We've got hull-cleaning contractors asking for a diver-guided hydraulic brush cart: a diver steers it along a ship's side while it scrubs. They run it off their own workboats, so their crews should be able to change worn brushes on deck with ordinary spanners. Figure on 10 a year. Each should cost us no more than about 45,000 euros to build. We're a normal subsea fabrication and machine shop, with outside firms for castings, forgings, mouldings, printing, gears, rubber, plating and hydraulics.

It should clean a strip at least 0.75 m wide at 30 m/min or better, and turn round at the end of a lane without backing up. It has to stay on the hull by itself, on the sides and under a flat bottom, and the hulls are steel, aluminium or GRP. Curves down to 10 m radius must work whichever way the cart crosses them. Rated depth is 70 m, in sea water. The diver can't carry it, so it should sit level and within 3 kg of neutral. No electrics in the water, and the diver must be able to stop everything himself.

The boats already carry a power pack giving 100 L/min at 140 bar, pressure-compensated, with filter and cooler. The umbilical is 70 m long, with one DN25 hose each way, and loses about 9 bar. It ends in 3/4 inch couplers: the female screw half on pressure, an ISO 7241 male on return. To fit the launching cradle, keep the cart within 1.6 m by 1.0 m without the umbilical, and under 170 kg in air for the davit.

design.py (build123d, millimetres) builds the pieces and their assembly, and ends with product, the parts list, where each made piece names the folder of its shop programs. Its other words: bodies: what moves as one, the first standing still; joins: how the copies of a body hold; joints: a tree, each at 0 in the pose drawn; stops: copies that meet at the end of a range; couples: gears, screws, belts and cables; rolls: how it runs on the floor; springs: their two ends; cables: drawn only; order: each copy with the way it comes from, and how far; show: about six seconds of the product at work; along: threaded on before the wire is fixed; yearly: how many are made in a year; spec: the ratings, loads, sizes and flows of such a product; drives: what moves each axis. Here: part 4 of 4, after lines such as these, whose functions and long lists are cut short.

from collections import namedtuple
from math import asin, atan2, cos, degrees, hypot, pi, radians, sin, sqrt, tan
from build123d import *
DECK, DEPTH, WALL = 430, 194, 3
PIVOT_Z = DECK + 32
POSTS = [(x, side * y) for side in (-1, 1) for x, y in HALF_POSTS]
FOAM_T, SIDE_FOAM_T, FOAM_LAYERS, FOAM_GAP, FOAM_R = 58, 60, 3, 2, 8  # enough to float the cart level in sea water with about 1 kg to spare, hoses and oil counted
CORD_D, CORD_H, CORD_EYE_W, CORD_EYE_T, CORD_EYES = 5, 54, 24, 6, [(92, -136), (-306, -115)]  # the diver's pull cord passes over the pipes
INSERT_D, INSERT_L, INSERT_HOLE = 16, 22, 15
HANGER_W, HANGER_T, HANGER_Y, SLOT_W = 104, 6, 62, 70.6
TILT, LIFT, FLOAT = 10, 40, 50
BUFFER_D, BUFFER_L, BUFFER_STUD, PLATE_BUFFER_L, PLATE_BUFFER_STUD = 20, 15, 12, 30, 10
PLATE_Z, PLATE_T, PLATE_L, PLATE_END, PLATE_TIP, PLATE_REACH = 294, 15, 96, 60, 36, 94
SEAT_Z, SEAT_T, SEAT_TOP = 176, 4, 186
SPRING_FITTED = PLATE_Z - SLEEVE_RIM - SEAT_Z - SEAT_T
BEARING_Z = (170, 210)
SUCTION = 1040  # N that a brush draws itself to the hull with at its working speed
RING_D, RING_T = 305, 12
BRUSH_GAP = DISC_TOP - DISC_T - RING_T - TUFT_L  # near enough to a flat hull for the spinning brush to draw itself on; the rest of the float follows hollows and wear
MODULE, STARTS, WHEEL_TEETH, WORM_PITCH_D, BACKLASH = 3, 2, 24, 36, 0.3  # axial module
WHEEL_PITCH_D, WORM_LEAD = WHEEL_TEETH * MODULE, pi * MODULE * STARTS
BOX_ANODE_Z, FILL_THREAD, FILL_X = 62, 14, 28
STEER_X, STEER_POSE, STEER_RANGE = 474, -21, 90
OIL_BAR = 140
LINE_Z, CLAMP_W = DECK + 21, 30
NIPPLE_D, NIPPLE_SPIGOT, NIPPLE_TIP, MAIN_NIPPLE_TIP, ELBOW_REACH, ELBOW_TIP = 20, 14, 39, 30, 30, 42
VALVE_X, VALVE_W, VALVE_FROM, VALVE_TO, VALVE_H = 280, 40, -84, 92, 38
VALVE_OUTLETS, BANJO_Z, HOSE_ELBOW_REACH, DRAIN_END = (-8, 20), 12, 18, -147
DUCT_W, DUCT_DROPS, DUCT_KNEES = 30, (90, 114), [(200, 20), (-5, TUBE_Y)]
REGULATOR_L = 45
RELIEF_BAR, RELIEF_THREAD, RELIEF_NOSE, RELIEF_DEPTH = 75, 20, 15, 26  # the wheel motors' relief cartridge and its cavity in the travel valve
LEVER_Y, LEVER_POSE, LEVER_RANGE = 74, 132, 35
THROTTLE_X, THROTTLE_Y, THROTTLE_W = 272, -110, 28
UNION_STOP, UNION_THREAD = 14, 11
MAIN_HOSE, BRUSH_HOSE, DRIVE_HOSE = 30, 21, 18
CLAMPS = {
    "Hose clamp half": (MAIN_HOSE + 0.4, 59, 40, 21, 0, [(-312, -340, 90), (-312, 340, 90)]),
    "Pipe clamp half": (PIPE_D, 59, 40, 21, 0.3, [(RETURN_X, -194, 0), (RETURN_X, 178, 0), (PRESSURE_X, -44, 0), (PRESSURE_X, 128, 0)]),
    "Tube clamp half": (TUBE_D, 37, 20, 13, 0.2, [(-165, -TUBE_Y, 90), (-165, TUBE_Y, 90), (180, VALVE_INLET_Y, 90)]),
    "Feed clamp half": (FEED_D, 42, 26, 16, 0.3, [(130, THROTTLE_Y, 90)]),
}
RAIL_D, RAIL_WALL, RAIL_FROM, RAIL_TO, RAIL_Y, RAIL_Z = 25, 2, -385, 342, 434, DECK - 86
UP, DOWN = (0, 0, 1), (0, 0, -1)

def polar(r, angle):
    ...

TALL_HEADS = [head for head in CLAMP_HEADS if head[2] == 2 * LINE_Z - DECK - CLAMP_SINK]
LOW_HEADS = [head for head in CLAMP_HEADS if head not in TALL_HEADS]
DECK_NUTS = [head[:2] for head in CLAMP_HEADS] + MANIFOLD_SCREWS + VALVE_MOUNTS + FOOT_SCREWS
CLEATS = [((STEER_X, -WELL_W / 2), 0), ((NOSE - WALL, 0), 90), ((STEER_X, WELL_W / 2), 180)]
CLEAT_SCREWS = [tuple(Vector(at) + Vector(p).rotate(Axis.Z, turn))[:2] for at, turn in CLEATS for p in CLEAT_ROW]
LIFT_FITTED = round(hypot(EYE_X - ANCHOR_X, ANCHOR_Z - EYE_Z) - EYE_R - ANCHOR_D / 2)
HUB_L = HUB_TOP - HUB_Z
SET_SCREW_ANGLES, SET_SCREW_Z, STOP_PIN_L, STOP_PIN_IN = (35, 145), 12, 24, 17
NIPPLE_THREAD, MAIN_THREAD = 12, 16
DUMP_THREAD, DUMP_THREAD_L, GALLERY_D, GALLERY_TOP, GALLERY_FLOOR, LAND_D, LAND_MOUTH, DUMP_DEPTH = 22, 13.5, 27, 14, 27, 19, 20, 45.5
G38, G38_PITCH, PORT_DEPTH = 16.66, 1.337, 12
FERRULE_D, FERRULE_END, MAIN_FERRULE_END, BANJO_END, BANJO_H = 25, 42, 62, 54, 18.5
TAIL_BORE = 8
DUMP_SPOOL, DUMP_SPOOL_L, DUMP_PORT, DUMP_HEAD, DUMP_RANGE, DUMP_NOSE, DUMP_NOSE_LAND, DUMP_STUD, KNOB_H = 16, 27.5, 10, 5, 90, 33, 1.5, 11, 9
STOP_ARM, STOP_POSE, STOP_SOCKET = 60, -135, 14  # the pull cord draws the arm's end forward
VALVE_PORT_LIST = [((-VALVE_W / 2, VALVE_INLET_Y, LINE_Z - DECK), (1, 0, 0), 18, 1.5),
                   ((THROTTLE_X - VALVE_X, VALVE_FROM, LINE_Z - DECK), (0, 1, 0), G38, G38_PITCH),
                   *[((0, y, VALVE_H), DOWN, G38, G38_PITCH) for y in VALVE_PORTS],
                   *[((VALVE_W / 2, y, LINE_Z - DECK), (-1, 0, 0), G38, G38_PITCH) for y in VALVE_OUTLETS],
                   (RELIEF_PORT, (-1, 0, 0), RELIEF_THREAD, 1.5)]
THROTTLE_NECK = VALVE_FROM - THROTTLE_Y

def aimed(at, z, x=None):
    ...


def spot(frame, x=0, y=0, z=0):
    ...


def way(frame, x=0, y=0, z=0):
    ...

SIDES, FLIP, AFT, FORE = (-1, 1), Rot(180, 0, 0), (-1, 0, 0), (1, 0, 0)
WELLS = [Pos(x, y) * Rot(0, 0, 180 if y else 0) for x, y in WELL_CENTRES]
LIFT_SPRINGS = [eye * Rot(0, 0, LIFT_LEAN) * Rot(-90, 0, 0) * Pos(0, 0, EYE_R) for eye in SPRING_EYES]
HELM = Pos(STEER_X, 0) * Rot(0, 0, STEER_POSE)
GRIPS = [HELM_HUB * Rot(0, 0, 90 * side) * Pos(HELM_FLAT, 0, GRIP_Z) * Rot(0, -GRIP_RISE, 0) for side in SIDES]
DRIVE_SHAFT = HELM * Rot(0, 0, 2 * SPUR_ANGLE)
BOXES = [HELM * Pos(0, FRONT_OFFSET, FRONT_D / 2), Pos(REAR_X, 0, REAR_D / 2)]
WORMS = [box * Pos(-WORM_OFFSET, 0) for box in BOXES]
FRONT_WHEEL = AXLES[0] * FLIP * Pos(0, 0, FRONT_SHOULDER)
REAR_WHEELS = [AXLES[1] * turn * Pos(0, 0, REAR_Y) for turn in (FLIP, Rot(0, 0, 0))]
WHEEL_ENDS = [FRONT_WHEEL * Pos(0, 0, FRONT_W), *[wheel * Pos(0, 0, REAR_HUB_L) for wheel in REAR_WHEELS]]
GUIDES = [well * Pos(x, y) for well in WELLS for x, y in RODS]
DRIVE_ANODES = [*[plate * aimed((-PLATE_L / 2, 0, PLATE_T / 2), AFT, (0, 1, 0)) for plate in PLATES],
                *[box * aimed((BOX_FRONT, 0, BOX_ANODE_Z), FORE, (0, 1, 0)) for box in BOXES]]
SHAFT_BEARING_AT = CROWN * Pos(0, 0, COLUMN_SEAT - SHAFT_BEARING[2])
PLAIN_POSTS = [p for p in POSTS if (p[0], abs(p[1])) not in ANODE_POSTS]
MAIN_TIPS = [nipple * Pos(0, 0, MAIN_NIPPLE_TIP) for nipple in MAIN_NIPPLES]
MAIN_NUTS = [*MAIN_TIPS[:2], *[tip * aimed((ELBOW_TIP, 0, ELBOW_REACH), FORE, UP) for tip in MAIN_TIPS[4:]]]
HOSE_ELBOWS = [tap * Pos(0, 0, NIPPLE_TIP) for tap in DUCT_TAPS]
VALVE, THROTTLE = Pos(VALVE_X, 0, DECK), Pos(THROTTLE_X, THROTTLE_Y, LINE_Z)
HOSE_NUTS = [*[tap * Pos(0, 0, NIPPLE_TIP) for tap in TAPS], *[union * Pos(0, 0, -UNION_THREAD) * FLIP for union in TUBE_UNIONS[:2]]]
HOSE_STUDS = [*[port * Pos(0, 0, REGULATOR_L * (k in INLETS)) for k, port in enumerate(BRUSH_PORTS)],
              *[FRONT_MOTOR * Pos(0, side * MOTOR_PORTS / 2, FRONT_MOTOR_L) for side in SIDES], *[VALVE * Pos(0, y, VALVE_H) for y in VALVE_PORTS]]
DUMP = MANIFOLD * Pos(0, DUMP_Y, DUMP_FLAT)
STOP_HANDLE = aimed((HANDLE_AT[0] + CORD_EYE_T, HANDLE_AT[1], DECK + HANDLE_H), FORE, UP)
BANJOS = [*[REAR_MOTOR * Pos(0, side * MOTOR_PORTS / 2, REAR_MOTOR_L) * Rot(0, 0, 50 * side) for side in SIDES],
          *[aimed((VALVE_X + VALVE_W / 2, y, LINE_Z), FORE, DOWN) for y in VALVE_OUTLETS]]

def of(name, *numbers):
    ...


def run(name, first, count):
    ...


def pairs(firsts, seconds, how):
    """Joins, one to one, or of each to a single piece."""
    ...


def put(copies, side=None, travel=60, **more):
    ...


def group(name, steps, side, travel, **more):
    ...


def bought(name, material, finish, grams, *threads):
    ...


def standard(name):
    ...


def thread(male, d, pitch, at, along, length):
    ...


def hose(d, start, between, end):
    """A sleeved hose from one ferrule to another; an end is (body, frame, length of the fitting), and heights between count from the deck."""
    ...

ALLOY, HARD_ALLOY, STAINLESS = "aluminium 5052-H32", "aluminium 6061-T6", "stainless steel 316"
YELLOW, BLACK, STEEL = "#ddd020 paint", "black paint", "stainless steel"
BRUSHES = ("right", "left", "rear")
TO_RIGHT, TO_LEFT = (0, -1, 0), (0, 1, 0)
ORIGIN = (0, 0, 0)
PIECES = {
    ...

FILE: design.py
    "Bore circlip": bought("bore circlip DIN 472 35 x 1.5, groove 37 x 1.6", "stainless spring steel 301", STEEL, 3.3),
    "Gear circlip": bought("shaft circlip DIN 471 16 x 1, groove 15.2 x 1.1", "stainless spring steel 301", STEEL, 0.7),
    "Compensator": bought("subsea oil compensator, rolling diaphragm, 30 mL, 0.3 bar over ambient, stud M14 x 1.5 with captive seal", HARD_ALLOY,
                          "black anodised aluminium", 130, thread(True, FILL_THREAD, 1.5, ORIGIN, DOWN, 12)),
    "Guide bush": bought("flanged plain bush 20 x 23 x 21.5, flange 30, plastic", "filled pa6 with solid lubricant", "dark grey plastic", 3.8),
    "Spring anchor": bought("grooved anchor post for extension springs, 8 x 21, stud M6 x 6, stainless A4, with thread lock", STAINLESS, STEEL, 10,
                            thread(True, 6, 1, ORIGIN, DOWN, HANGER_T)),
    "Roller insert": bought("self-tapping threaded insert M12 x 22, outside M16 x 1.5, stainless A4", STAINLESS, STEEL, 15,
                            thread(True, INSERT_D, -1.5, ORIGIN, UP, INSERT_L), thread(False, 12, 1.75, ORIGIN, UP, INSERT_L)),
    "Cartridge O-ring": {"bought": "ORING 58x2.5", "material": "rubber NBR"},
    "Stand O-ring": {"bought": "ORING 50x2.5", "material": "rubber NBR"},
    "Cover O-ring": {"bought": "ORING 78x2.5", "material": "rubber NBR"},
    "Foot O-ring": {"bought": "ORING 43x2.5", "material": "rubber NBR"},
    "Nose O-ring": {"bought": "ORING 16x2", "material": "rubber NBR"},
    "Head O-ring": {"bought": "ORING 24x2", "material": "rubber NBR"},
    **{piece: bought(f"parallel key DIN6885 A {size}, stainless A4", STAINLESS, STEEL, grams) for piece, size, grams in (
        ("Wheel key", "8 x 7 x 32", 13), ("Helm key", "8 x 7 x 20", 8), ("Coupling key", "5 x 5 x 25", 5),
        ("Gear key", "5 x 5 x 20", 4))},
    "Tilt buffer": bought("rubber bump stop 20 x 15, one stainless stud M6 x 12", "rubber EPDM", "black rubber", 11, thread(True, 6, 1, ORIGIN, DOWN, BUFFER_STUD)),
    "Plate buffer": bought("rubber bump stop 20 x 30, 70 Shore A, one stainless stud M6 x 10", "rubber EPDM", "black rubber", 16,
                           thread(True, 6, 1, ORIGIN, DOWN, PLATE_BUFFER_STUD)),
    **{f"{hand} bristle ring": bought(f"tufted brush ring {RING_D} mm, polyamide 1 mm, {hand.lower()}-hand spiral", "PA6", "#3a3835 plastic", 1350)
       for hand in ("Left", "Right")},
    "Anode": bought("Al-Zn-In hull anode 160 x 40, bolt-on, for aluminium hulls", "aluminium", "aluminium", 275),
    "Drive anode": bought("Al-Zn-In bar anode 60 x 20 x 12, bolt-on", "aluminium", "aluminium", 32),
    "Pad eye": bought("oblong pad eye 86 x 26, stainless A4", STAINLESS, STEEL, 105),
    "Rail plug": bought("ribbed rubber plug for 25 x 2 round tube", "rubber EPDM", "black rubber", 4),
    "Pressure coupler": bought("hydraulic screw coupler 3/4 inch, male half, 22L swivel nut with O-ring cone, 250 bar", STAINLESS, "#77777c steel", 620,
                               thread(False, 30, 2, ORIGIN, DOWN, 14)),
    "Return coupler": bought("hydraulic quick coupler ISO 7241 3/4 inch, female half, 22L swivel nut with O-ring cone, 250 bar", STAINLESS, STEEL, 780,
                             thread(False, 30, 2, ORIGIN, DOWN, 14)),
    "Fill plug": bought("screw plug M14 x 1.5 with captive seal, ISO 9974", STAINLESS, STEEL, 22, thread(True, FILL_THREAD, 1.5, ORIGIN, DOWN, 12)),
    "Stop valve": bought(STOP_VALVE := "rotary cartridge valve 2/2, M22 x 1.5, side to nose, quarter turn with detents, 100 L/min, 210 bar, "
                                       "60 mm arm clamped on the knob at any angle", STAINLESS, BLACK, 55,
                         thread(True, DUMP_THREAD, 1.5, ORIGIN, DOWN, DUMP_STUD)),
    "Stop knob": bought(STOP_VALVE, STAINLESS, BLACK, 140),
    "Stop handle": bought("rubber T-handle 80 x 20 for a 5 mm pull cord", "rubber EPDM", "#c8452c rubber", 40),
    "Flow regulator": bought("in-line flow regulator, pressure-compensated, fixed at 25 L/min, G 3/8 male and female, 210 bar", STAINLESS, BLACK, 130,
                             thread(True, G38, G38_PITCH, ORIGIN, DOWN, PORT_DEPTH - 1), thread(False, G38, G38_PITCH, (0, 0, REGULATOR_L), DOWN, PORT_DEPTH)),
    "Main elbow": bought("swivel elbow 22L with O-ring cone, M30 x 2", STAINLESS, BLACK, 270, thread(False, 30, 2, ORIGIN, DOWN, 14),
                         thread(True, 30, 2, (ELBOW_TIP, 0, ELBOW_REACH), AFT, MAIN_THREAD)),
    "Main hose nut": bought("crimped hose end DN19, 22L swivel nut with O-ring cone (DKOL)", STAINLESS, BLACK, 260, thread(False, 30, 2, ORIGIN, DOWN, 14)),
    "Hose nut": bought("crimped hose end DN10, 12L swivel nut with O-ring cone (DKOL)", STAINLESS, BLACK, 90, thread(False, 18, 1.5, ORIGIN, DOWN, 10)),
    "Hose stud": bought("crimped hose end DN10, swivelling G 3/8 stud", STAINLESS, BLACK, 95, thread(True, G38, G38_PITCH, ORIGIN, DOWN, PORT_DEPTH - 1)),
    "Hose banjo": bought("crimped banjo hose end DN8 for G 3/8, with sealing rings", STAINLESS, BLACK, 90),
    "Banjo bolt": bought("banjo bolt G 3/8", STAINLESS, BLACK, 50, thread(True, G38, G38_PITCH, ORIGIN, DOWN, PORT_DEPTH - 1)),
    "Hose elbow": bought("crimped hose end DN8, compact 90 degrees, 12L swivel nut with O-ring cone (DKOL)", STAINLESS, BLACK, 100,
                         thread(False, 18, 1.5, ORIGIN, DOWN, 10)),
    "Tube union": bought("cutting-ring tube fitting 12L, M18 x 1.5", STAINLESS, STEEL, 70, thread(True, 18, 1.5, ORIGIN, DOWN, UNION_THREAD)),
    "Feed union": bought("cutting-ring tube fitting 15L, M18 x 1.5", STAINLESS, BLACK, 95, thread(True, 18, 1.5, ORIGIN, DOWN, UNION_THREAD)),
    "Travel valve": bought(TRAVEL_VALVE := "rotary valve 4/3 with twin A and B ports, astern, stop (all ports shut) and ahead, lever with detents, 25 L/min, 210 bar, "
                                           "cartridge cavity M20 x 1.5 between A and B", STAINLESS, BLACK, 1580,
                           *[thread(False, d, pitch, at, along, PORT_DEPTH) for at, along, d, pitch in VALVE_PORT_LIST]),
    "Valve lever": bought(TRAVEL_VALVE, STAINLESS, BLACK, 130),
    "Relief valve": bought(f"cross-port relief valve, bidirectional direct-acting cartridge M20 x 1.5 with its seals, set to {RELIEF_BAR} bar at 25 L/min",
                           STAINLESS, BLACK, 150, thread(True, RELIEF_THREAD, 1.5, ORIGIN, DOWN, PORT_DEPTH - 1)),
    "Speed valve": bought(SPEED_VALVE := "flow control valve, angle pattern, G 3/8, 2 to 25 L/min, 210 bar", STAINLESS, BLACK, 230,
                          thread(False, 18, 1.5, (-THROTTLE_W / 2, 0, 0), FORE, PORT_DEPTH),
                          thread(True, G38, G38_PITCH, (0, THROTTLE_NECK, 0), TO_LEFT, PORT_DEPTH - 1)),
    "Speed knob": bought(SPEED_VALVE, STAINLESS, "#b5ab8a steel", 90),
    **{name: bought(f"pipe clamp half DIN 3015, {bore:.0f} mm", "PP", "#55728f plastic", round(length * height / 60))
       for name, (bore, length, _, height, *_) in CLAMPS.items()},
    **{piece: standard(name) for piece, name in {
        "Clinch nut": "CLINCH M6", "Pad nut": "ISO7040 M6", "Stop pin": "ISO2338 10x24", "Roller washer": "ISO7089 M12", "M10 washer": "ISO7089 M10"}.items()},
    **{piece: standard(name + " with thread lock") for piece, name in {
        "Helm set screw": "ISO4026 M8x25", "Roller bolt": "ISO4017 M12x25", "Disc bolt": "ISO4017 M10x55", "Bracket bolt": "ISO4017 M10x35",
        "Shaft bolt": "ISO4017 M10x25", "Carrier screw": "ISO4762 M10x25", "Drive screw": "ISO4762 M8x25", "Stand screw": "ISO4762 M6x70",
        "Clamp screw": "ISO4762 M6x45", "Short clamp screw": "ISO4762 M6x40", "Valve screw": "ISO4762 M6x50", "Long sunk screw": "ISO10642 M6x25",
        "Short sunk screw": "ISO10642 M6x20", "Button screw": "ISO7380 M6x20"}.items()},
    "Large washer": bought("large washer ISO7093 M10, stainless A4", STAINLESS, STEEL, 12),
    "M6 washer": bought("large washer ISO7093 M6, stainless A4", STAINLESS, STEEL, 3),
}

BODIES, JOINS, JOINTS, STOPS, SPRINGS, DRIVES = {"frame": []}, [], [], [], [], []
WELL_SIDES = ["Well side-1", "Outer well side-1", "Outer well side-2", *run("Well side", 2, 3)]
ANODE_SCREWS, NUT_TRAVEL = len(PLAIN_POSTS) + 1, 10.5
CLEAT_BUTTONS = run("Button screw", ANODE_SCREWS + 22 + 2 * len(DRIVE_ANODES), len(CLEAT_SCREWS))
GREASE_SCREW = f"Button screw-{ANODE_SCREWS + 22 + 2 * len(DRIVE_ANODES) + len(CLEAT_SCREWS)}"


def drive_anode(k, body, toward):
    anode, screws = f"Drive anode-{k}", run("Button screw", ANODE_SCREWS + 20 + 2 * k, 2)
    BODIES[body] += [anode, *screws]
    return [put(anode, toward, 20), put(screws, toward, 25)]

def brush_unit(k):
    """Bodies, joins and joints of the k-th brush unit, from 1; returns the steps that fit its head, and those that fit its brush."""
    name, well, two, four = BRUSHES[k - 1], WELLS[k - 1], 2 * k - 1, 4 * k - 3
    one, both = (lambda piece: f"{piece}-{k}"), (lambda piece, after=0: run(piece, two + after, 2))
    ring = ("Left bristle ring-1", "Right bristle ring-1", "Left bristle ring-2")[k - 1]
    hangers, buffers, anchors, sleeves = both("Hanger"), both("Float buffer"), both("Spring anchor"), both("Guide sleeve")
    inner, outer, bushes = both("Main bearing inner"), both("Main bearing outer"), run("Guide bush", four, 4)
    top_screws, cover_screws = run("Long sunk screw", four, 4), run("Long sunk screw", four + 12, 4)
    o_ring, key, end_washer = f"Stand O-ring-{k + 1}", f"Wheel key-{k + 5}", f"Wheel washer-{k + 3}"
    disc_fasteners = [run(piece, four, 4) for piece in ("Disc sleeve", "Large washer", "Disc bolt")]
    x, y = (lambda s: way(well, x=s)), (lambda s: way(well, y=s))
    carrier, slide, spindle = f"{name} carrier", f"{name} slide", f"{name} spindle"
    BODIES[carrier] = [*map(one, ("Carrier plate", "Guard frame", "Tilt buffer")), *hangers, *buffers, *anchors, *both("Lift spring"), *both("Guide rod"),
                       *both("Large washer", 12), *both("Carrier screw"), *both("Float spring"), *both("Spring seat"), *both("Shaft bolt", 6)]
    BODIES[slide] = [*map(one, ("Motor plate", "Plate buffer", "Brush motor", "Flow regulator", "Cartridge", "End cover", "Cartridge O-ring", "Lip seal")), o_ring,
                     *sleeves, *bushes, *outer, *top_screws, *cover_screws, *both("Drive screw", 8), *both("Hose stud")]
    BODIES[spindle] = [*map(one, ("Spindle", "Brush motor shaft", "Brush coupling", "Coupling key", "Shaft bolt", "Brush hub", "Brush disc")), *inner,
                       key, end_washer, ring, *sum(disc_fasteners, [])]
    JOINS.extend([*pairs(hangers, [one("Carrier plate")], "weld"), *pairs(hangers, [one("Guard frame")], "weld"), *pairs(inner, [one("Spindle")], "press"),
                  *pairs(outer, [one("Cartridge")], "glue"), [one("Lip seal"), one("End cover"), "press"], *pairs(sleeves, [one("Motor plate")], "press"),
                  *[[bush, sleeves[n // 2], "press"] for n, bush in enumerate(bushes)], *pairs(buffers, both("Guide rod"), "press")])
    JOINTS.extend([
        {"name": f"{name} head", "type": "turn-slide", "on": "frame", "moves": carrier, "at": spot(well, z=PIVOT_Z), "axis": UP, "about": TO_LEFT,
         "range": {"slide": [0, LIFT], "turn": [-TILT, TILT]}, "holds_by": "load"},
        # Suction draws the brush down until its tufts land, at BRUSH_GAP on a flat hull; only a hollow or worn tufts let it reach the lower stop.
        {"name": f"{name} float", "type": "slide", "on": carrier, "moves": slide, "at": spot(well, z=PLATE_Z), "axis": UP, "range": [-FLOAT, 0],
         "holds_by": "load"},
        {"name": f"{name} spin", "type": "hinge", "on": slide, "moves": spindle, "at": spot(well, z=BEARING_Z[0]), "axis": UP}])
    STOPS.extend([{"joint": f"{name} float", "at": 0, "between": [one("Motor plate"), buffers[0]]},
                  {"joint": f"{name} float", "at": -FLOAT, "between": [bushes[0], f"Spring seat-{two}"]}])
    for n in (two, two + 1):
        SPRINGS.extend([{"copy": f"Float spring-{n}", "from": [carrier, spot(GUIDES[n - 1], z=SEAT_Z + SEAT_T)],
                         "to": [slide, spot(GUIDES[n - 1], z=SEAT_Z + SEAT_T + SPRING_FITTED)]},
                        {"copy": f"Lift spring-{n}", "from": ["frame", spot(LIFT_SPRINGS[n - 1])], "to": [carrier, spot(LIFT_SPRINGS[n - 1], z=LIFT_FITTED)]}])
    DRIVES.append({"joint": f"{name} spin", "by": [one("Brush motor"), one("Brush motor shaft")], "rated": 50, "peak": 56, "speed": 4500})
    shaft = [put(one("Spindle")), put([inner[0], outer[0]], DOWN, 80), put([inner[1], outer[1]], UP), put(one("Coupling key"), x(1), 15),
             put(one("Brush coupling"), UP)]
    cover = [put(one("End cover")), put(one("Lip seal"), DOWN, 20), put(one("Cartridge O-ring"), UP, 20)]
    cartridge = [put(one("Cartridge")), *group(f"{name} shaft", shaft, DOWN, 130), *group(f"{name} cover", cover, DOWN, 70), put(cover_screws, DOWN, 30),
                 put(o_ring, UP, 20)]
    guided = [put(one("Motor plate")), put(sleeves, DOWN, 40), put(bushes[::2], DOWN, 25), put(bushes[1::2], UP, 25),
              *group(f"{name} cartridge", cartridge, DOWN, 30), put(top_screws, UP, 30), put([one("Brush motor"), one("Brush motor shaft")], UP),
              put(both("Drive screw", 8), UP, 30), *drive_anode(k, slide, x(-1)), put(one("Plate buffer"), x(1), 20)]
    unit = [put(one("Carrier plate")), put(hangers[0], y(-1)), put(hangers[1], y(1)), put(one("Guard frame"), x(-1)),
            put(both("Guide rod"), DOWN, 20), *[put(both("Large washer", 12)[n], y(-side), 30) for n, side in enumerate(SIDES)],
            *[put(both("Carrier screw")[n], path=[[0, 0, 26], y(-30 * side)]) for n, side in enumerate(SIDES)],
            put(anchors[0], y(-1), 20), put(anchors[1], y(1), 20), put(one("Tilt buffer"), x(-1), 20), put(buffers, DOWN, 180),
            *group(f"{name} slide", guided, DOWN, 240), put(both("Float spring"), DOWN, 120), put(both("Spring seat"), DOWN, 20),
            put(both("Shaft bolt", 6), DOWN, 30), put(one("Flow regulator"), UP, 20), put(both("Hose stud"), UP, 20),
            put(key, x(1), 15), put(one("Brush hub"), DOWN), put(end_washer, DOWN, HUB_L), put(one("Shaft bolt"), DOWN, HUB_L),
            *[put(f"Lift spring-{n}", way(LIFT_SPRINGS[n - 1], z=-1), 30) for n in (two, two + 1)],
            *[step for n, side in enumerate(SIDES) for step in group(f"roller {two + n}", [put(f"Roller-{two + n}"), put(f"Roller insert-{two + n}", y(side), 25)],
                                                                     y(side), 30)]]
    head = [*group(f"{name} unit", unit, UP, 480), *[put(f"Roller {piece}-{two + n}", y(side), 40) for n, side in enumerate(SIDES)
                                                     for piece in ("washer", "bolt")]]
    return head, [put(one("Brush disc"), DOWN), put(ring, DOWN, 20), *[put(copies, DOWN) for copies in disc_fasteners]]


def worm_drive(k, name, axle, covers, seals, carried_by):
    """What the two worm drives share; returns the steps that build one."""
    box, two = BOXES[k - 1], 2 * k - 1
    one = lambda piece: f"{piece}-{k}"
    ahead, y = way(box, x=1), lambda s: way(box, y=s)
    inner, outer, o_rings = run("Main bearing inner", two + 6, 2), run("Main bearing outer", two + 6, 2), run("Cover O-ring", two, 2)
    worm_inner, worm_outer, screws = run("Worm bearing inner", two, 2), run("Worm bearing outer", two, 2), run("Short sunk screw", 8 * k - 7, 8)
    foot_screws = run("Short sunk screw", 17 + 4 * k, 4)
    BODIES.setdefault(carried_by, []).extend([*map(one, ("Worm housing", "Bearing retainer", "Fill plug", "Compensator", "Foot cover", "Foot O-ring")),
                                              *outer, *worm_outer, *covers, *o_rings, *screws, *foot_screws, *seals])
    BODIES[f"{name} axle"] = [axle, one("Worm wheel"), one("Axle spacer"), one("Wheel key"), *inner]
    BODIES[f"{name} worm"] = [one("Worm"), one("Gear key"), *worm_inner]
    JOINS.extend([*pairs(inner, [axle], "press"), *pairs(worm_inner, [one("Worm")], "press"), *pairs(seals, covers, "press"),
                  [one("Worm wheel"), axle, "press"], *pairs(outer, covers, "glue"), *pairs(worm_outer, [one("Worm housing")], "glue")])
    JOINTS.extend([{"name": f"{name} wheel", "type": "hinge", "on": carried_by, "moves": f"{name} axle", "at": spot(box), "axis": y(1)},
                   {"name": f"{name} worm", "type": "hinge", "on": carried_by, "moves": f"{name} worm", "at": spot(WORMS[k - 1]), "axis": UP}])
    worm = [put(one("Worm")), put([worm_inner[1], worm_outer[1]], UP), put(one("Gear key"), ahead, 15)]
    shaft = [put(axle), put(one("Wheel key"), ahead, 15), put(one("Worm wheel"), y(-1), 120), put(one("Axle spacer"), y(-1), 100),
             *[put([inner[n], outer[n]], y(side), 100) for n, side in enumerate(SIDES)]]
    steps = [put(one("Worm housing")), *group(f"{name} axle", shaft, y(1), 140)]
    for n, side in enumerate(SIDES):
        cover = [put(covers[n]), *[put(seal, y(-side), 30) for seal in seals[n:n + 1]], put(o_rings[n], y(-side), 20)]
        steps += [*group(f"{name} cover {n + 1}", cover, y(side), 90), put(screws[4 * n:4 * n + 4], y(side), 25)]
    return [*steps, *group(f"{name} worm", worm, UP, 150, lead=WORM_LEAD, at=spot(WORMS[k - 1])), put([worm_inner[0], worm_outer[0]], DOWN, 30),
            *group(f"{name} foot", [put(one("Foot cover")), put(one("Foot O-ring"), UP, 20)], DOWN, 20), put(foot_screws, DOWN, 25),
            put(one("Bearing retainer"), UP, 40), put(one("Fill plug"), DOWN, 20), put(one("Compensator"), ahead, 20), *drive_anode(k + 3, carried_by, ahead)]


def wheel(k, rim, tread, key, frame, body):
    out = way(frame, z=1)
    BODIES[body] += [rim, tread, key, f"Wheel washer-{k}", f"Shaft bolt-{k + 3}"]
    JOINS.append([tread, rim, "glue"])
    return [put(key, way(frame, x=1), 15), *group(f"wheel {k}", [put(rim), put(tread, out, 80)], out, 60), put(f"Wheel washer-{k}", out),
            put(f"Shaft bolt-{k + 3}", out)]


def rail(k):
    out, side = (TO_RIGHT, TO_LEFT)[k - 1], SIDES[k - 1]
    one = lambda piece: f"{piece}-{k}"
    JOINS.extend([*pairs([one("Rail"), one("Rail pad")], [one("Front standoff")], "weld"),
                  *pairs([one("Rail"), one("Rail leg")], [one("Rear standoff")], "weld"), [one("Rail foot"), one("Rail leg"), "weld"],
                  *pairs(of("Rail plug", k, k + 2), [one("Rail")], "press")])
    inward = (0, -side, 0)
    frame = [put(one("Rail")), put([one("Front standoff"), one("Rear standoff")], inward), put([one("Rail pad"), one("Rail leg")], inward),
             put(one("Rail foot"), inward), put(one("Rail plug"), AFT, 20), put(f"Rail plug-{k + 2}", FORE, 20)]
    return [*group(f"rail {k}", frame, out, 60), put(run("Button screw", ANODE_SCREWS + 10 + 2 * k, 2), UP),
            put(run("Button screw", ANODE_SCREWS + 14 + 2 * k, 2), inward, 25), put(run("Pad nut", 2 * k - 1, 2), out, 15),
            put(f"Button screw-{ANODE_SCREWS + 19 + k}", out, 22)]


def cross_pipe_steps(k, pipe, branch, toward):
    side = SIDES[k - 1]
    taps, fed, cap = run("Branch nipple", 3 * k - 2, 3), f"Main nipple-{k + 4}", f"Pipe cap-{k}"
    JOINS.extend(pairs([*taps, fed, cap, branch], [pipe], "weld"))
    steps = [put(pipe), put(taps, UP, 20), put(fed, (0, side, 0), 20), put(cap, (0, -side, 0), 20), put(branch, toward, 20),
             put(f"Main elbow-{k}", (0, side, 0), 20)]
    return group(pipe[:-2].lower(), steps, UP, 100)


FRONT_DRIVE = [
    *worm_drive(1, "front", "Front axle-1", ["Side cover-1", "Blind cover-1"], ["Lip seal-4"], "steering"),
    *wheel(1, "Front rim-1", "Front tyre-1", "Wheel key-3", FRONT_WHEEL, "front axle"),
    put("Gear case-1", UP, 40), put(run("Short sunk screw", 17, 4), UP, 50), put("Spur gear-1", UP, 40), put("Gear circlip-1", UP, 10),
    *group("column", [put("Crown plate-1"), put("Column-1", UP, 20), put("Column seal-1", DOWN, 45), put("Backing ring-1", DOWN, 45),
                      *group("drive shaft", [put("Drive shaft-1"), put(["Shaft bearing inner-1", "Shaft bearing outer-1"], DOWN),
                                             put(["Coupling key-4", "Gear key-3"], way(DRIVE_SHAFT, x=1), 15)], DOWN, 240),
                      put("Bore circlip-1", DOWN, 50), put("Spur gear-2", DOWN, 30), put("Gear circlip-2", DOWN, 10)], UP, 40),
    put(run("Long sunk screw", 33, 8), UP, 30)]
REAR_DRIVE = [
    *worm_drive(2, "rear", "Rear axle-1", of("Side cover", 2, 3), of("Lip seal", 5, 6), "frame"),
    *[step for n in range(2) for step in wheel(n + 2, f"Rear rim-{n + 1}", f"Rear tyre-{n + 1}", f"Wheel key-{n + 4}", REAR_WHEELS[n], "rear axle")],
    put("Worm coupling-1", UP), put("Motor stand-1", UP, 80), put(run("Stand screw", 1, 4), UP, 80), put("Stand O-ring-1", UP),
    put(["Rear motor-1", "Rear motor shaft-1"], UP), put(of("Drive screw", 3, 4), UP, 30),
    put(of("Hose banjo", 1, 2), UP, 20), put(of("Banjo bolt", 1, 2), UP, 35)]
HELM_WELDMENT = [put("Ring half-1"), put("Ring half-2", way(HELM, x=-1), 30), *[put(f"Grip-{n + 1}", way(grip, z=-1), 30) for n, grip in enumerate(GRIPS)],
                 put("Helm hub-1", DOWN), put("Grip gusset-1", way(GRIPS[1], z=-1), 30), put("Stop pin-1", DOWN, 20), put(GREASE_SCREW, UP, 25)]
BODIES["steering"] += ["Gear case-1", "Crown plate-1", "Column-1", "Shaft bearing outer-1", "Helm key-1", "Helm hub-1", "Stop pin-1", *of("Ring half", 1, 2),
                       "Grip gusset-1", "Front motor-1", "Column seal-1", "Backing ring-1", "Bore circlip-1", GREASE_SCREW,
                       *of("Grip", 1, 2), *of("Helm set screw", 1, 2), *of("Drive screw", 1, 2), *of("Hose stud", 7, 8), *run("Short sunk screw", 17, 4),
                       *run("Long sunk screw", 33, 8)]
BODIES["front worm"] += ["Spur gear-1", "Gear circlip-1"]
BODIES["rear worm"] += ["Worm coupling-1", "Rear motor shaft-1"]
BODIES["drive shaft"] = ["Drive shaft-1", "Spur gear-2", "Gear circlip-2", "Gear key-3", "Coupling key-4", "Coupling-1", "Shaft bearing inner-1", "Front motor shaft-1"]
BODIES["lever"], BODIES["knob"], BODIES["stop knob"] = ["Valve lever-1"], ["Speed knob-1"], ["Stop knob-1"]
STEER_ENDS = [side * STEER_RANGE - STEER_POSE for side in SIDES]
JOINTS[:0] = [{"name": "steering", "type": "hinge", "on": "frame", "moves": "steering", "at": [STEER_X, 0, DECK], "axis": UP, "range": STEER_ENDS,
               "holds_by": "hand"}]
JOINTS += [{"name": "front motor", "type": "hinge", "on": "steering", "moves": "drive shaft", "at": spot(SHAFT_BEARING_AT), "axis": UP},
           {"name": "travel lever", "type": "hinge", "on": "frame", "moves": "lever", "at": spot(VALVE, 0, LEVER_Y, VALVE_H), "axis": UP,
            "range": [-LEVER_RANGE, LEVER_RANGE], "holds_by": ["Travel valve-1", "Valve lever-1"]},
           {"name": "oil stop", "type": "hinge", "on": "frame", "moves": "stop knob", "at": spot(DUMP), "axis": UP, "range": [0, DUMP_RANGE],
            "holds_by": ["Stop valve-1", "Stop knob-1"]},
           # The knob has about five turns from slowest to fastest, and its stops lie inside the valve
           {"name": "speed knob", "type": "hinge", "on": "frame", "moves": "knob", "at": spot(THROTTLE, z=THROTTLE_W / 2), "axis": UP,
            "holds_by": ["Speed valve-1", "Speed knob-1"]}]
STOPS += [{"joint": "steering", "at": end, "between": ["Stop pin-1", "Column flange-1"]} for end in STEER_ENDS]
# The relief valve sets the peaks: it keeps a stalled wheel within them.
DRIVES += [{"joint": "front wheel", "by": ["Front motor-1", "Front motor shaft-1"], "rated": 90, "peak": 130, "speed": 400},
           {"joint": "rear wheel", "by": ["Rear motor-1", "Rear motor shaft-1"], "rated": 140, "peak": 200, "speed": 270}]

FOAM_STACKS = [["Keel foam-1", *run("Centre foam", 1, FOAM_LAYERS - 1)], run("Bridge foam", 1, FOAM_LAYERS),
               ["Side foam-1", *run("Slotted foam", 1, FOAM_LAYERS - 1)], run("Side foam", 2, FOAM_LAYERS)]
# The welds are TIG: fillets in the corners, butt welds where plates or tubes meet end to end, and a groove weld under the column.
JOINS += [
    *pairs(["Nose band-1", "Notch wall-1", *of("Side band", 1, 2), *run("Well end", 1, 6), *of("Lug plate", 1, 4, 5, 6), *run("Post", 1, len(POSTS))],
           ["Deck-1"], "weld"),
    *pairs(WELL_SIDES, run("Lug plate", 1, 6), "weld"), *[[side, f"Well end-{n // 2 * 2 + end}", "weld"] for plates in (WELL_SIDES, run("Lug plate", 1, 6))
                                                          for n, side in enumerate(plates) for end in (1, 2)],
    *[[rib, wall, "weld"] for rib in of("Bridge rib", 1, 2) for wall in ("Deck-1", "Well end-5", "Notch wall-1")],
    *[[rib, wall, "weld"] for rib in of("Stringer", 1, 2) for wall in ("Deck-1", "Well end-6", "Nose band-1")],
    *pairs(of("Side band", 1, 2), ["Notch wall-1"], "weld"), *pairs(of("Side band", 1, 2), of("Well end", 2, 4), "weld"),
    *pairs(of("Well end", 1, 3), ["Nose band-1"], "weld"),
    *pairs(run("Clinch nut", 1, len(DECK_NUTS)), ["Deck-1"], "press"), *pairs(run("Clinch nut", len(DECK_NUTS) + 1, 2), of("Side band", 1, 2), "press"),
    *pairs([*of("Cord eye", 1, 2), "Handle eye-1"], ["Deck-1"], "weld"), ["Stop handle-1", "Handle eye-1", "press"],  # a pull frees the handle
    *pairs(of("Eye doubler", 1, 2), ["Deck-1"], "weld"), *pairs(run("Spring eye", 1, 6), of("Well end", 2, 1, 4, 3, 6, 5), "weld"),
    *pairs(run("Cleat", 1, len(CLEATS)), ["Stringer-1", "Nose band-1", "Stringer-2"], "weld"), *pairs(of("Backing bar", 1, 2), ["Notch wall-1"], "weld"),
    *pairs(of("Backing bar", 1, 2), of("Bridge rib", 1, 2), "weld"),
    *[join for stack in FOAM_STACKS for join in pairs(stack, ["Bottom plate-1", *stack[:-1]], "glue")], ["Trim foam-1", "Bottom plate-1", "glue"],
    *pairs(["Bracket shelf-1", *of("Bracket gusset", 1, 2)], ["Bracket plate-1"], "weld"), *pairs(of("Bracket gusset", 1, 2), ["Bracket shelf-1"], "weld"),
    *pairs(of("Column bush", 1, 2), of("Column flange", 1, 2), "press"), ["Column-1", "Crown plate-1", "weld"],
    ["Column seal-1", "Column-1", "press"],
    *pairs(["Bore circlip-1", *of("Gear circlip", 1, 2)], ["Column-1", "Worm-1", "Drive shaft-1"], "snap"),  # sprung with pliers and let go in their grooves
    ["Shaft bearing inner-1", "Drive shaft-1", "press"], ["Branch nipple-8", "Drain tube-1", "weld"],
    ["Stop pin-1", "Helm hub-1", "press"], ["Grip gusset-1", "Grip-2", "weld"],
    *pairs(of("Grip", 1, 2), ["Helm hub-1"], "weld"), *[[grip, half, "weld"] for grip in of("Grip", 1, 2) for half in of("Ring half", 1, 2)],
    [*of("Ring half", 1, 2), "weld"],
    *pairs(["Manifold bar-1", *run("Main nipple", 1, 4)], ["Manifold-1"], "weld"),
    *pairs([*run("Tube union", 1, 3), "Feed union-1"], ["Link tube-1", "Drain tube-1", "Link tube-1", "Feed tube-1"],
           "crimp")]  # a nut drives a cutting ring into the tube, and can be undone


def clamp_steps(upper):
    return [put(run(name, 1 + upper * len(spots), len(spots)), UP, 100) for name, (*_, spots) in CLAMPS.items()]


HEAD_STEPS, BRUSH_STEPS = zip(*map(brush_unit, (1, 2, 3)))
ORDER = [
    put("Deck-1"), put(run("Clinch nut", 1, len(DECK_NUTS)), DOWN, 20), put(of("Eye doubler", 1, 2), DOWN, 20),
    put([*of("Cord eye", 1, 2), "Handle eye-1"], UP, 20),
    put(run("Well end", 1, 6), DOWN, 200), put(run("Lug plate", 1, 6), UP, 100), put(WELL_SIDES, DOWN, 130), put(run("Spring eye", 1, 6), DOWN),
    put(run("Post", 1, len(POSTS)), DOWN, 200),
    *group("notch", [put("Notch wall-1"), put(of("Backing bar", 1, 2), FORE, 20)], DOWN, 200),
    put([*of("Bridge rib", 1, 2), *of("Stringer", 1, 2)], DOWN, 200), put("Nose band-1", DOWN, 200),
    put(run("Cleat", 1, len(CLEATS)), DOWN, 20),
    *[step for k, inboard in ((1, TO_LEFT), (2, TO_RIGHT))
      for step in group(f"band {k}", [put(f"Side band-{k}"), put(f"Clinch nut-{len(DECK_NUTS) + k}", inboard, 20)], DOWN, 200)],
    put("Column flange-1", UP), put(run("Post", len(POSTS) + 1, 4), DOWN, 200), put(run("Long sunk screw", 25, 4), UP), put("Column bush-1", UP),
    *group("stern bracket", [put("Bracket plate-1"), put("Bracket shelf-1", DOWN), put(of("Bracket gusset", 1, 2), AFT)], UP, 220),
    put(run("M10 washer", 1, 4), AFT), put(run("Bracket bolt", 1, 4), AFT),
    *rail(1), *rail(2), *sum(HEAD_STEPS, []),
    put([*run("Tube clamp packer", 1, 3), "Feed clamp packer-1"], UP),
    *clamp_steps(0), *cross_pipe_steps(1, "Pressure pipe-1", "Feed tube-1", FORE),
    *cross_pipe_steps(2, "Return pipe-1", "Branch nipple-7", AFT), *group("drain", [put("Drain tube-1"), put("Branch nipple-8", FORE, 20)], UP, 100),
    put("Link tube-1", UP, 100),
    put(of("Tube union", 1, 2), AFT, 20),
    {"group": "valves", "steps": [put(["Travel valve-1", "Valve lever-1"]), put(["Speed valve-1", "Speed knob-1"], TO_RIGHT, 20),
                                  put(["Tube union-3", "Feed union-1"], AFT, 20), put("Relief valve-1", FORE, 30)]},
    put("@valves", path=[[16, 0, 0], [0, 0, 150]]), put(of("Valve screw", 1, 2), UP), put(of("Hose stud", 9, 10), UP, 20),
    *group("float", [put("Bottom plate-1"), *[put(list(layer), UP) for layer in zip(*FOAM_STACKS)], put("Trim foam-1", DOWN)], DOWN, 200),
    put(run("M6 washer", 1, len(PLAIN_POSTS)), DOWN), put(of("Anode", 1, 2), DOWN), put(run("Button screw", 1, len(POSTS)), DOWN),
    put(run("M6 washer", ANODE_SCREWS, len(CLEAT_SCREWS)), DOWN), put(CLEAT_BUTTONS, DOWN),
    put(of("Hose banjo", 3, 4), path=[[1.5, 0, 0], [0, 0, 80]]), put(of("Banjo bolt", 3, 4), FORE, 35),
    *[put(f"Hose elbow-{n + 1}", path=[way(elbow, z=NUT_TRAVEL), [0, 0, 80]]) for n, elbow in enumerate(HOSE_ELBOWS)],
    put("Column flange-2", DOWN), put(run("Long sunk screw", 29, 4), DOWN), put("Column bush-2", DOWN),
    put(of("Pad eye", 1, 2), UP), put(run("Button screw", ANODE_SCREWS + 4, 4), UP),
    *group("rear drive", REAR_DRIVE, DOWN, 220), put(run("Drive screw", 5, 4), UP, 200),
    *group("front drive", FRONT_DRIVE, DOWN, 260), put("Helm key-1", way(HELM, x=1), 15), *group("helm", HELM_WELDMENT, UP, 40),
    *[put(f"Helm set screw-{n + 1}", way(HELM, *polar(1, a)), 30) for n, a in enumerate(SET_SCREW_ANGLES)],
    put("Coupling-1", UP, 80), put(["Front motor-1", "Front motor shaft-1"], UP), put(of("Drive screw", 1, 2), UP, 30), put(of("Hose stud", 7, 8), UP, 20),
    *sum(BRUSH_STEPS, []),
    *group("manifold", [put("Manifold-1"), put("Manifold bar-1", DOWN), put("Main nipple-1", TO_RIGHT), put("Main nipple-2", TO_LEFT),
                        put(of("Main nipple", 3, 4), AFT),
                        *group("stop valve", [put(["Stop valve-1", "Stop knob-1"]), put("Head O-ring-1", DOWN, 40), put("Nose O-ring-1", DOWN, 10)], UP, 60)], UP, 60),
    put(run("Button screw", ANODE_SCREWS + 8, 4), UP), put(["Pressure coupler-1", "Return coupler-1"], AFT), put("Main hose nut-1", TO_RIGHT, 20),
    put("Main hose nut-2", TO_LEFT, 20),
    put([*of("Main hose nut", 3, 4), *of("Hose nut", 7, 8)], AFT, 20), put(run("Hose nut", 1, 6), UP, 20), *clamp_steps(1),
    put([*run("Clamp screw", 1, len(TALL_HEADS)), *run("Short clamp screw", 1, len(LOW_HEADS))], UP), put("Stop handle-1", FORE, 40)]


def main_hose(k):
    side, (x, y, _) = SIDES[k], CLAMPS["Hose clamp half"][-1][k]
    between = [(-529, side * 304, 25), (-455, side * 366, 22), (x - CLAMP_W, y, LINE_Z - DECK), (x + CLAMP_W, y, LINE_Z - DECK)]
    cable = hose(MAIN_HOSE, ("frame", MAIN_NUTS[k], MAIN_FERRULE_END), between, ("frame", MAIN_NUTS[k + 2], MAIN_FERRULE_END))
    for point in cable["through"][3:5]:
        point[2] = list(FORE)
    return cable


def brush_hose(tap, stud, between):
    return hose(BRUSH_HOSE, ("frame", HOSE_NUTS[tap], FERRULE_END), between, (f"{BRUSHES[stud // 2]} slide", HOSE_STUDS[stud], FERRULE_END))


def tail_end(fitting, height):
    return "frame", fitting * aimed((0, 0, height), FORE), BANJO_END


def stern_hose(k):
    between = [(x, SIDES[k] * y, z) for x, y, z in ((-494, 120, 5), (-486, 190, 14), (-432, 236, 14), (-366, 194, 16))]
    return hose(DRIVE_HOSE, tail_end(BANJOS[k], BANJO_Z), between, ("frame", HOSE_NUTS[6 + k], FERRULE_END))


def duct_hose(k):
    """The second lies under the first."""
    first, last = map(Vector, DUCT_KNEES)
    between = [(*tuple(first + (last - first) * part)[:2], -DUCT_DROPS[k]) for part in (0, 0.33, 0.67, 1)]
    cable = hose(DRIVE_HOSE, tail_end(BANJOS[k + 2], BANJO_Z), between, tail_end(HOSE_ELBOWS[k], HOSE_ELBOW_REACH))
    for point in cable["through"][1:-1]:
        point[2] = [round(v, 3) for v in Vector(point[2][:2]).normalized()]
    return cable


def pull_cord():
    """From the handle beside the helm through two eyes to the stop knob's arm."""
    between = [(x + CORD_EYE_T / 2, y, CORD_H) for x, y in CORD_EYES]
    socket = DUMP * Pos(*polar(STOP_ARM, STOP_POSE), DUMP_HEAD + STOP_SOCKET)
    cable = hose(CORD_D, ("frame", STOP_HANDLE * Pos(0, 0, -CORD_EYE_T) * FLIP, 0), between, ("stop knob", socket, 0))
    cable["through"][2][0] = "frame"
    return {**cable, "finish": "#c8452c rubber"}


ELBOW_TAILS = [tail_end(elbow, HOSE_ELBOW_REACH)[1] for elbow in HOSE_ELBOWS]


def oil_way(inlet, outlet, bore, **valve):
    return {"of": "oil", "bar": OIL_BAR, "in": spot(inlet, z=20), "out": spot(outlet, z=20), "bore": bore, **valve}


product = {
    "name": "Underwater hull cleaning brush cart, hydraulic, diver-guided",
    "yearly": 10,
    "pieces": PIECES,
    "bodies": BODIES,
    "joins": JOINS,
    "joints": JOINTS,
    "stops": STOPS,
    "springs": SPRINGS,
    "drives": DRIVES,
    "couples": [*[{"follows": f"{name} worm", "drive": f"{name} wheel", "ratio": -WHEEL_TEETH / STARTS, "starts": STARTS,
                   "between": [f"Worm-{k}", f"Worm wheel-{k}"]} for k, name in ((1, "front"), (2, "rear"))],
                {"follows": "front motor", "drive": "front worm", "ratio": -1, "between": ["Spur gear-2", "Spur gear-1"]}],
    "rolls": {"along": FORE, "wheels": [["rear wheel", "Rear tyre-1", "Rear tyre-2"], ["front wheel", "Front tyre-1"]]},
    # The cart has no electrics. A 100 L/min, 140 bar pressure-compensated power pack at the surface feeds it, with relief valve and filter.
    # 2 x 70 m of DN25 umbilical take 9 bar, couplers and pipes 6 and a regulator 8: 117 bar are left for a brush motor, or 50 N m.
    # Pressure: coupler, right chamber of the manifold, right main hose, front cross pipe. Return: rear cross pipe, left main hose, left chamber, coupler.
    # The diver's stop: a quarter turn of the knob on the manifold, by hand or by the pull cord, opens pressure to return, and all five motors stand; the tender has a dump valve too.
    # Brush motors: in parallel between the cross pipes, each behind a 25 L/min regulator, 750 rpm; the left one is piped to turn the other way.
    # At that speed a landed brush takes 21 to 39 N m of water drag and 24 of friction; in the worst case it slows to 610 rpm.
    # Wheel motors, in parallel: feed tube, speed valve, port P of the travel valve, 21 L/min. From A: a tall hose to the front motor, the other back to B.
    # From the second A: link tube, stern hose, rear motor, stern hose, drain tube, and a hose under the deck to the second B.
    # From T the other hose under the deck leads to the return pipe. So the lever runs both motors ahead or astern, and in the middle holds both.
    # The relief valve lies between A and B, on the motors' side of the spool: it guards both worm drives ahead, astern and with the lever at stop.
    # Each brush hose is long enough to keep a radius of three diameters over its head's tilt, lift and float; the two with the closest ends loop aside.
    # The cables are oil hoses in woven sleeves, crimped into their end fittings; the last is the diver's pull cord
    "cables": [
        main_hose(0), main_hose(1),
        brush_hose(0, 0, [(30, -257, 230), (72, -250, 338), (150, -250, 270), (160, -258, 160)]),
        brush_hose(3, 1, [(-18, -286, 215), (58, -288, 306), (142, -281, 245), (184, -271, 130)]),
        brush_hose(1, 3, [(55, 307, 169), (66, 285, 254), (100, 252, 283), (141, 220, 270), (170, 208, 220)]),
        brush_hose(4, 2, [(18, 243, 198), (92, 248, 246), (158, 257, 185), (157, 262, 100)]),
        brush_hose(2, 4, [(40, 25, 190), (-45, 20, 252), (-132, 9, 202)]),
        brush_hose(5, 5, [(-3, -19, 182), (-18, -48, 253), (-62, -72, 278), (-114, -83, 264), (-146, -75, 219), (-131, -33, 125)]),
        hose(DRIVE_HOSE, ("frame", HOSE_STUDS[8], FERRULE_END), [(258, -28, 190), (238, -28, 330), (315, -24, 448), (428, -17, 375)],
             ("steering", HOSE_STUDS[6], FERRULE_END)),
        hose(DRIVE_HOSE, ("frame", HOSE_STUDS[9], FERRULE_END), [(256, 48, 195), (208, 68, 345), (285, 63, 424), (445, 28, 345)],
             ("steering", HOSE_STUDS[7], FERRULE_END)),
        stern_hose(0), stern_hose(1), duct_hose(0), duct_hose(1), pull_cord()],
    "order": ORDER,
    "show": [
        {"move": {"steering": -STEER_POSE, "travel lever": LEVER_RANGE, **{f"{name} spin": turn * 360 for name, turn in zip(BRUSHES, (1, -1, 1))}}, "seconds": 1},
        {"move": {**{f"{name} float": -BRUSH_GAP for name in BRUSHES}, **{f"{name} spin": turn * 1080 for name, turn in zip(BRUSHES, (1, -1, 1))}}, "seconds": 1,
         "steady": True},
        {"move": {"roll": 700, **{f"{name} spin": turn * 2880 for name, turn in zip(BRUSHES, (1, -1, 1))}}, "seconds": 2, "steady": True},
        {"move": {"travel lever": -LEVER_RANGE, **{f"{name} spin": turn * 3240 for name, turn in zip(BRUSHES, (1, -1, 1))}}, "seconds": 0.4, "steady": True},
        {"move": {"roll": 400, **{f"{name} spin": turn * 4140 for name, turn in zip(BRUSHES, (1, -1, 1))}}, "seconds": 1, "steady": True},
        {"move": {"travel lever": 0, "oil stop": DUMP_RANGE, **{f"{name} float": 0 for name in BRUSHES},
                  **{f"{name} spin": turn * 4680 for name, turn in zip(BRUSHES, (1, -1, 1))}}, "seconds": 1},
        {"move": {"steering": 70, **{f"{name} head.turn": 8 for name in BRUSHES}}, "seconds": 1},
        {"move": {"steering": 0, **{f"{name} head.turn": 0 for name in BRUSHES}}, "seconds": 1}],
    "spec": {
        "grams": 125000,
        "size": [None, 2 * RAIL_Y + RAIL_D, None], "depth_m": 70, "use": "outdoor, wet",
        # Of each brush's suction the springs hand 550 N to the wheels and the tufts bear the rest; here the cart takes it all
        "loads": [*[{"on": disc, "newtons": SUCTION, "way": DOWN} for disc in run("Brush disc", 1, len(WELLS))],
                  *[{"in": copy, "bar": OIL_BAR} for copy in ("Manifold-1", "Pressure pipe-1", "Link tube-1")]],
        "flows": [oil_way(MAIN_TIPS[2], MAIN_NUTS[0], 16), oil_way(MAIN_NUTS[1], MAIN_TIPS[3], 16),
                  *[oil_way(MAIN_NUTS[2], nut, 9) for nut in HOSE_NUTS[:3]], *[oil_way(nut, MAIN_NUTS[3], 9) for nut in HOSE_NUTS[3:6]],
                  oil_way(ELBOW_TAILS[0], MAIN_NUTS[3], TAIL_BORE), oil_way(HOSE_NUTS[7], ELBOW_TAILS[1], TAIL_BORE),
                  oil_way(MAIN_TIPS[2], MAIN_TIPS[3], DUMP_PORT, open={"oil stop": DUMP_RANGE}, shut={"oil stop": 0})]},
}
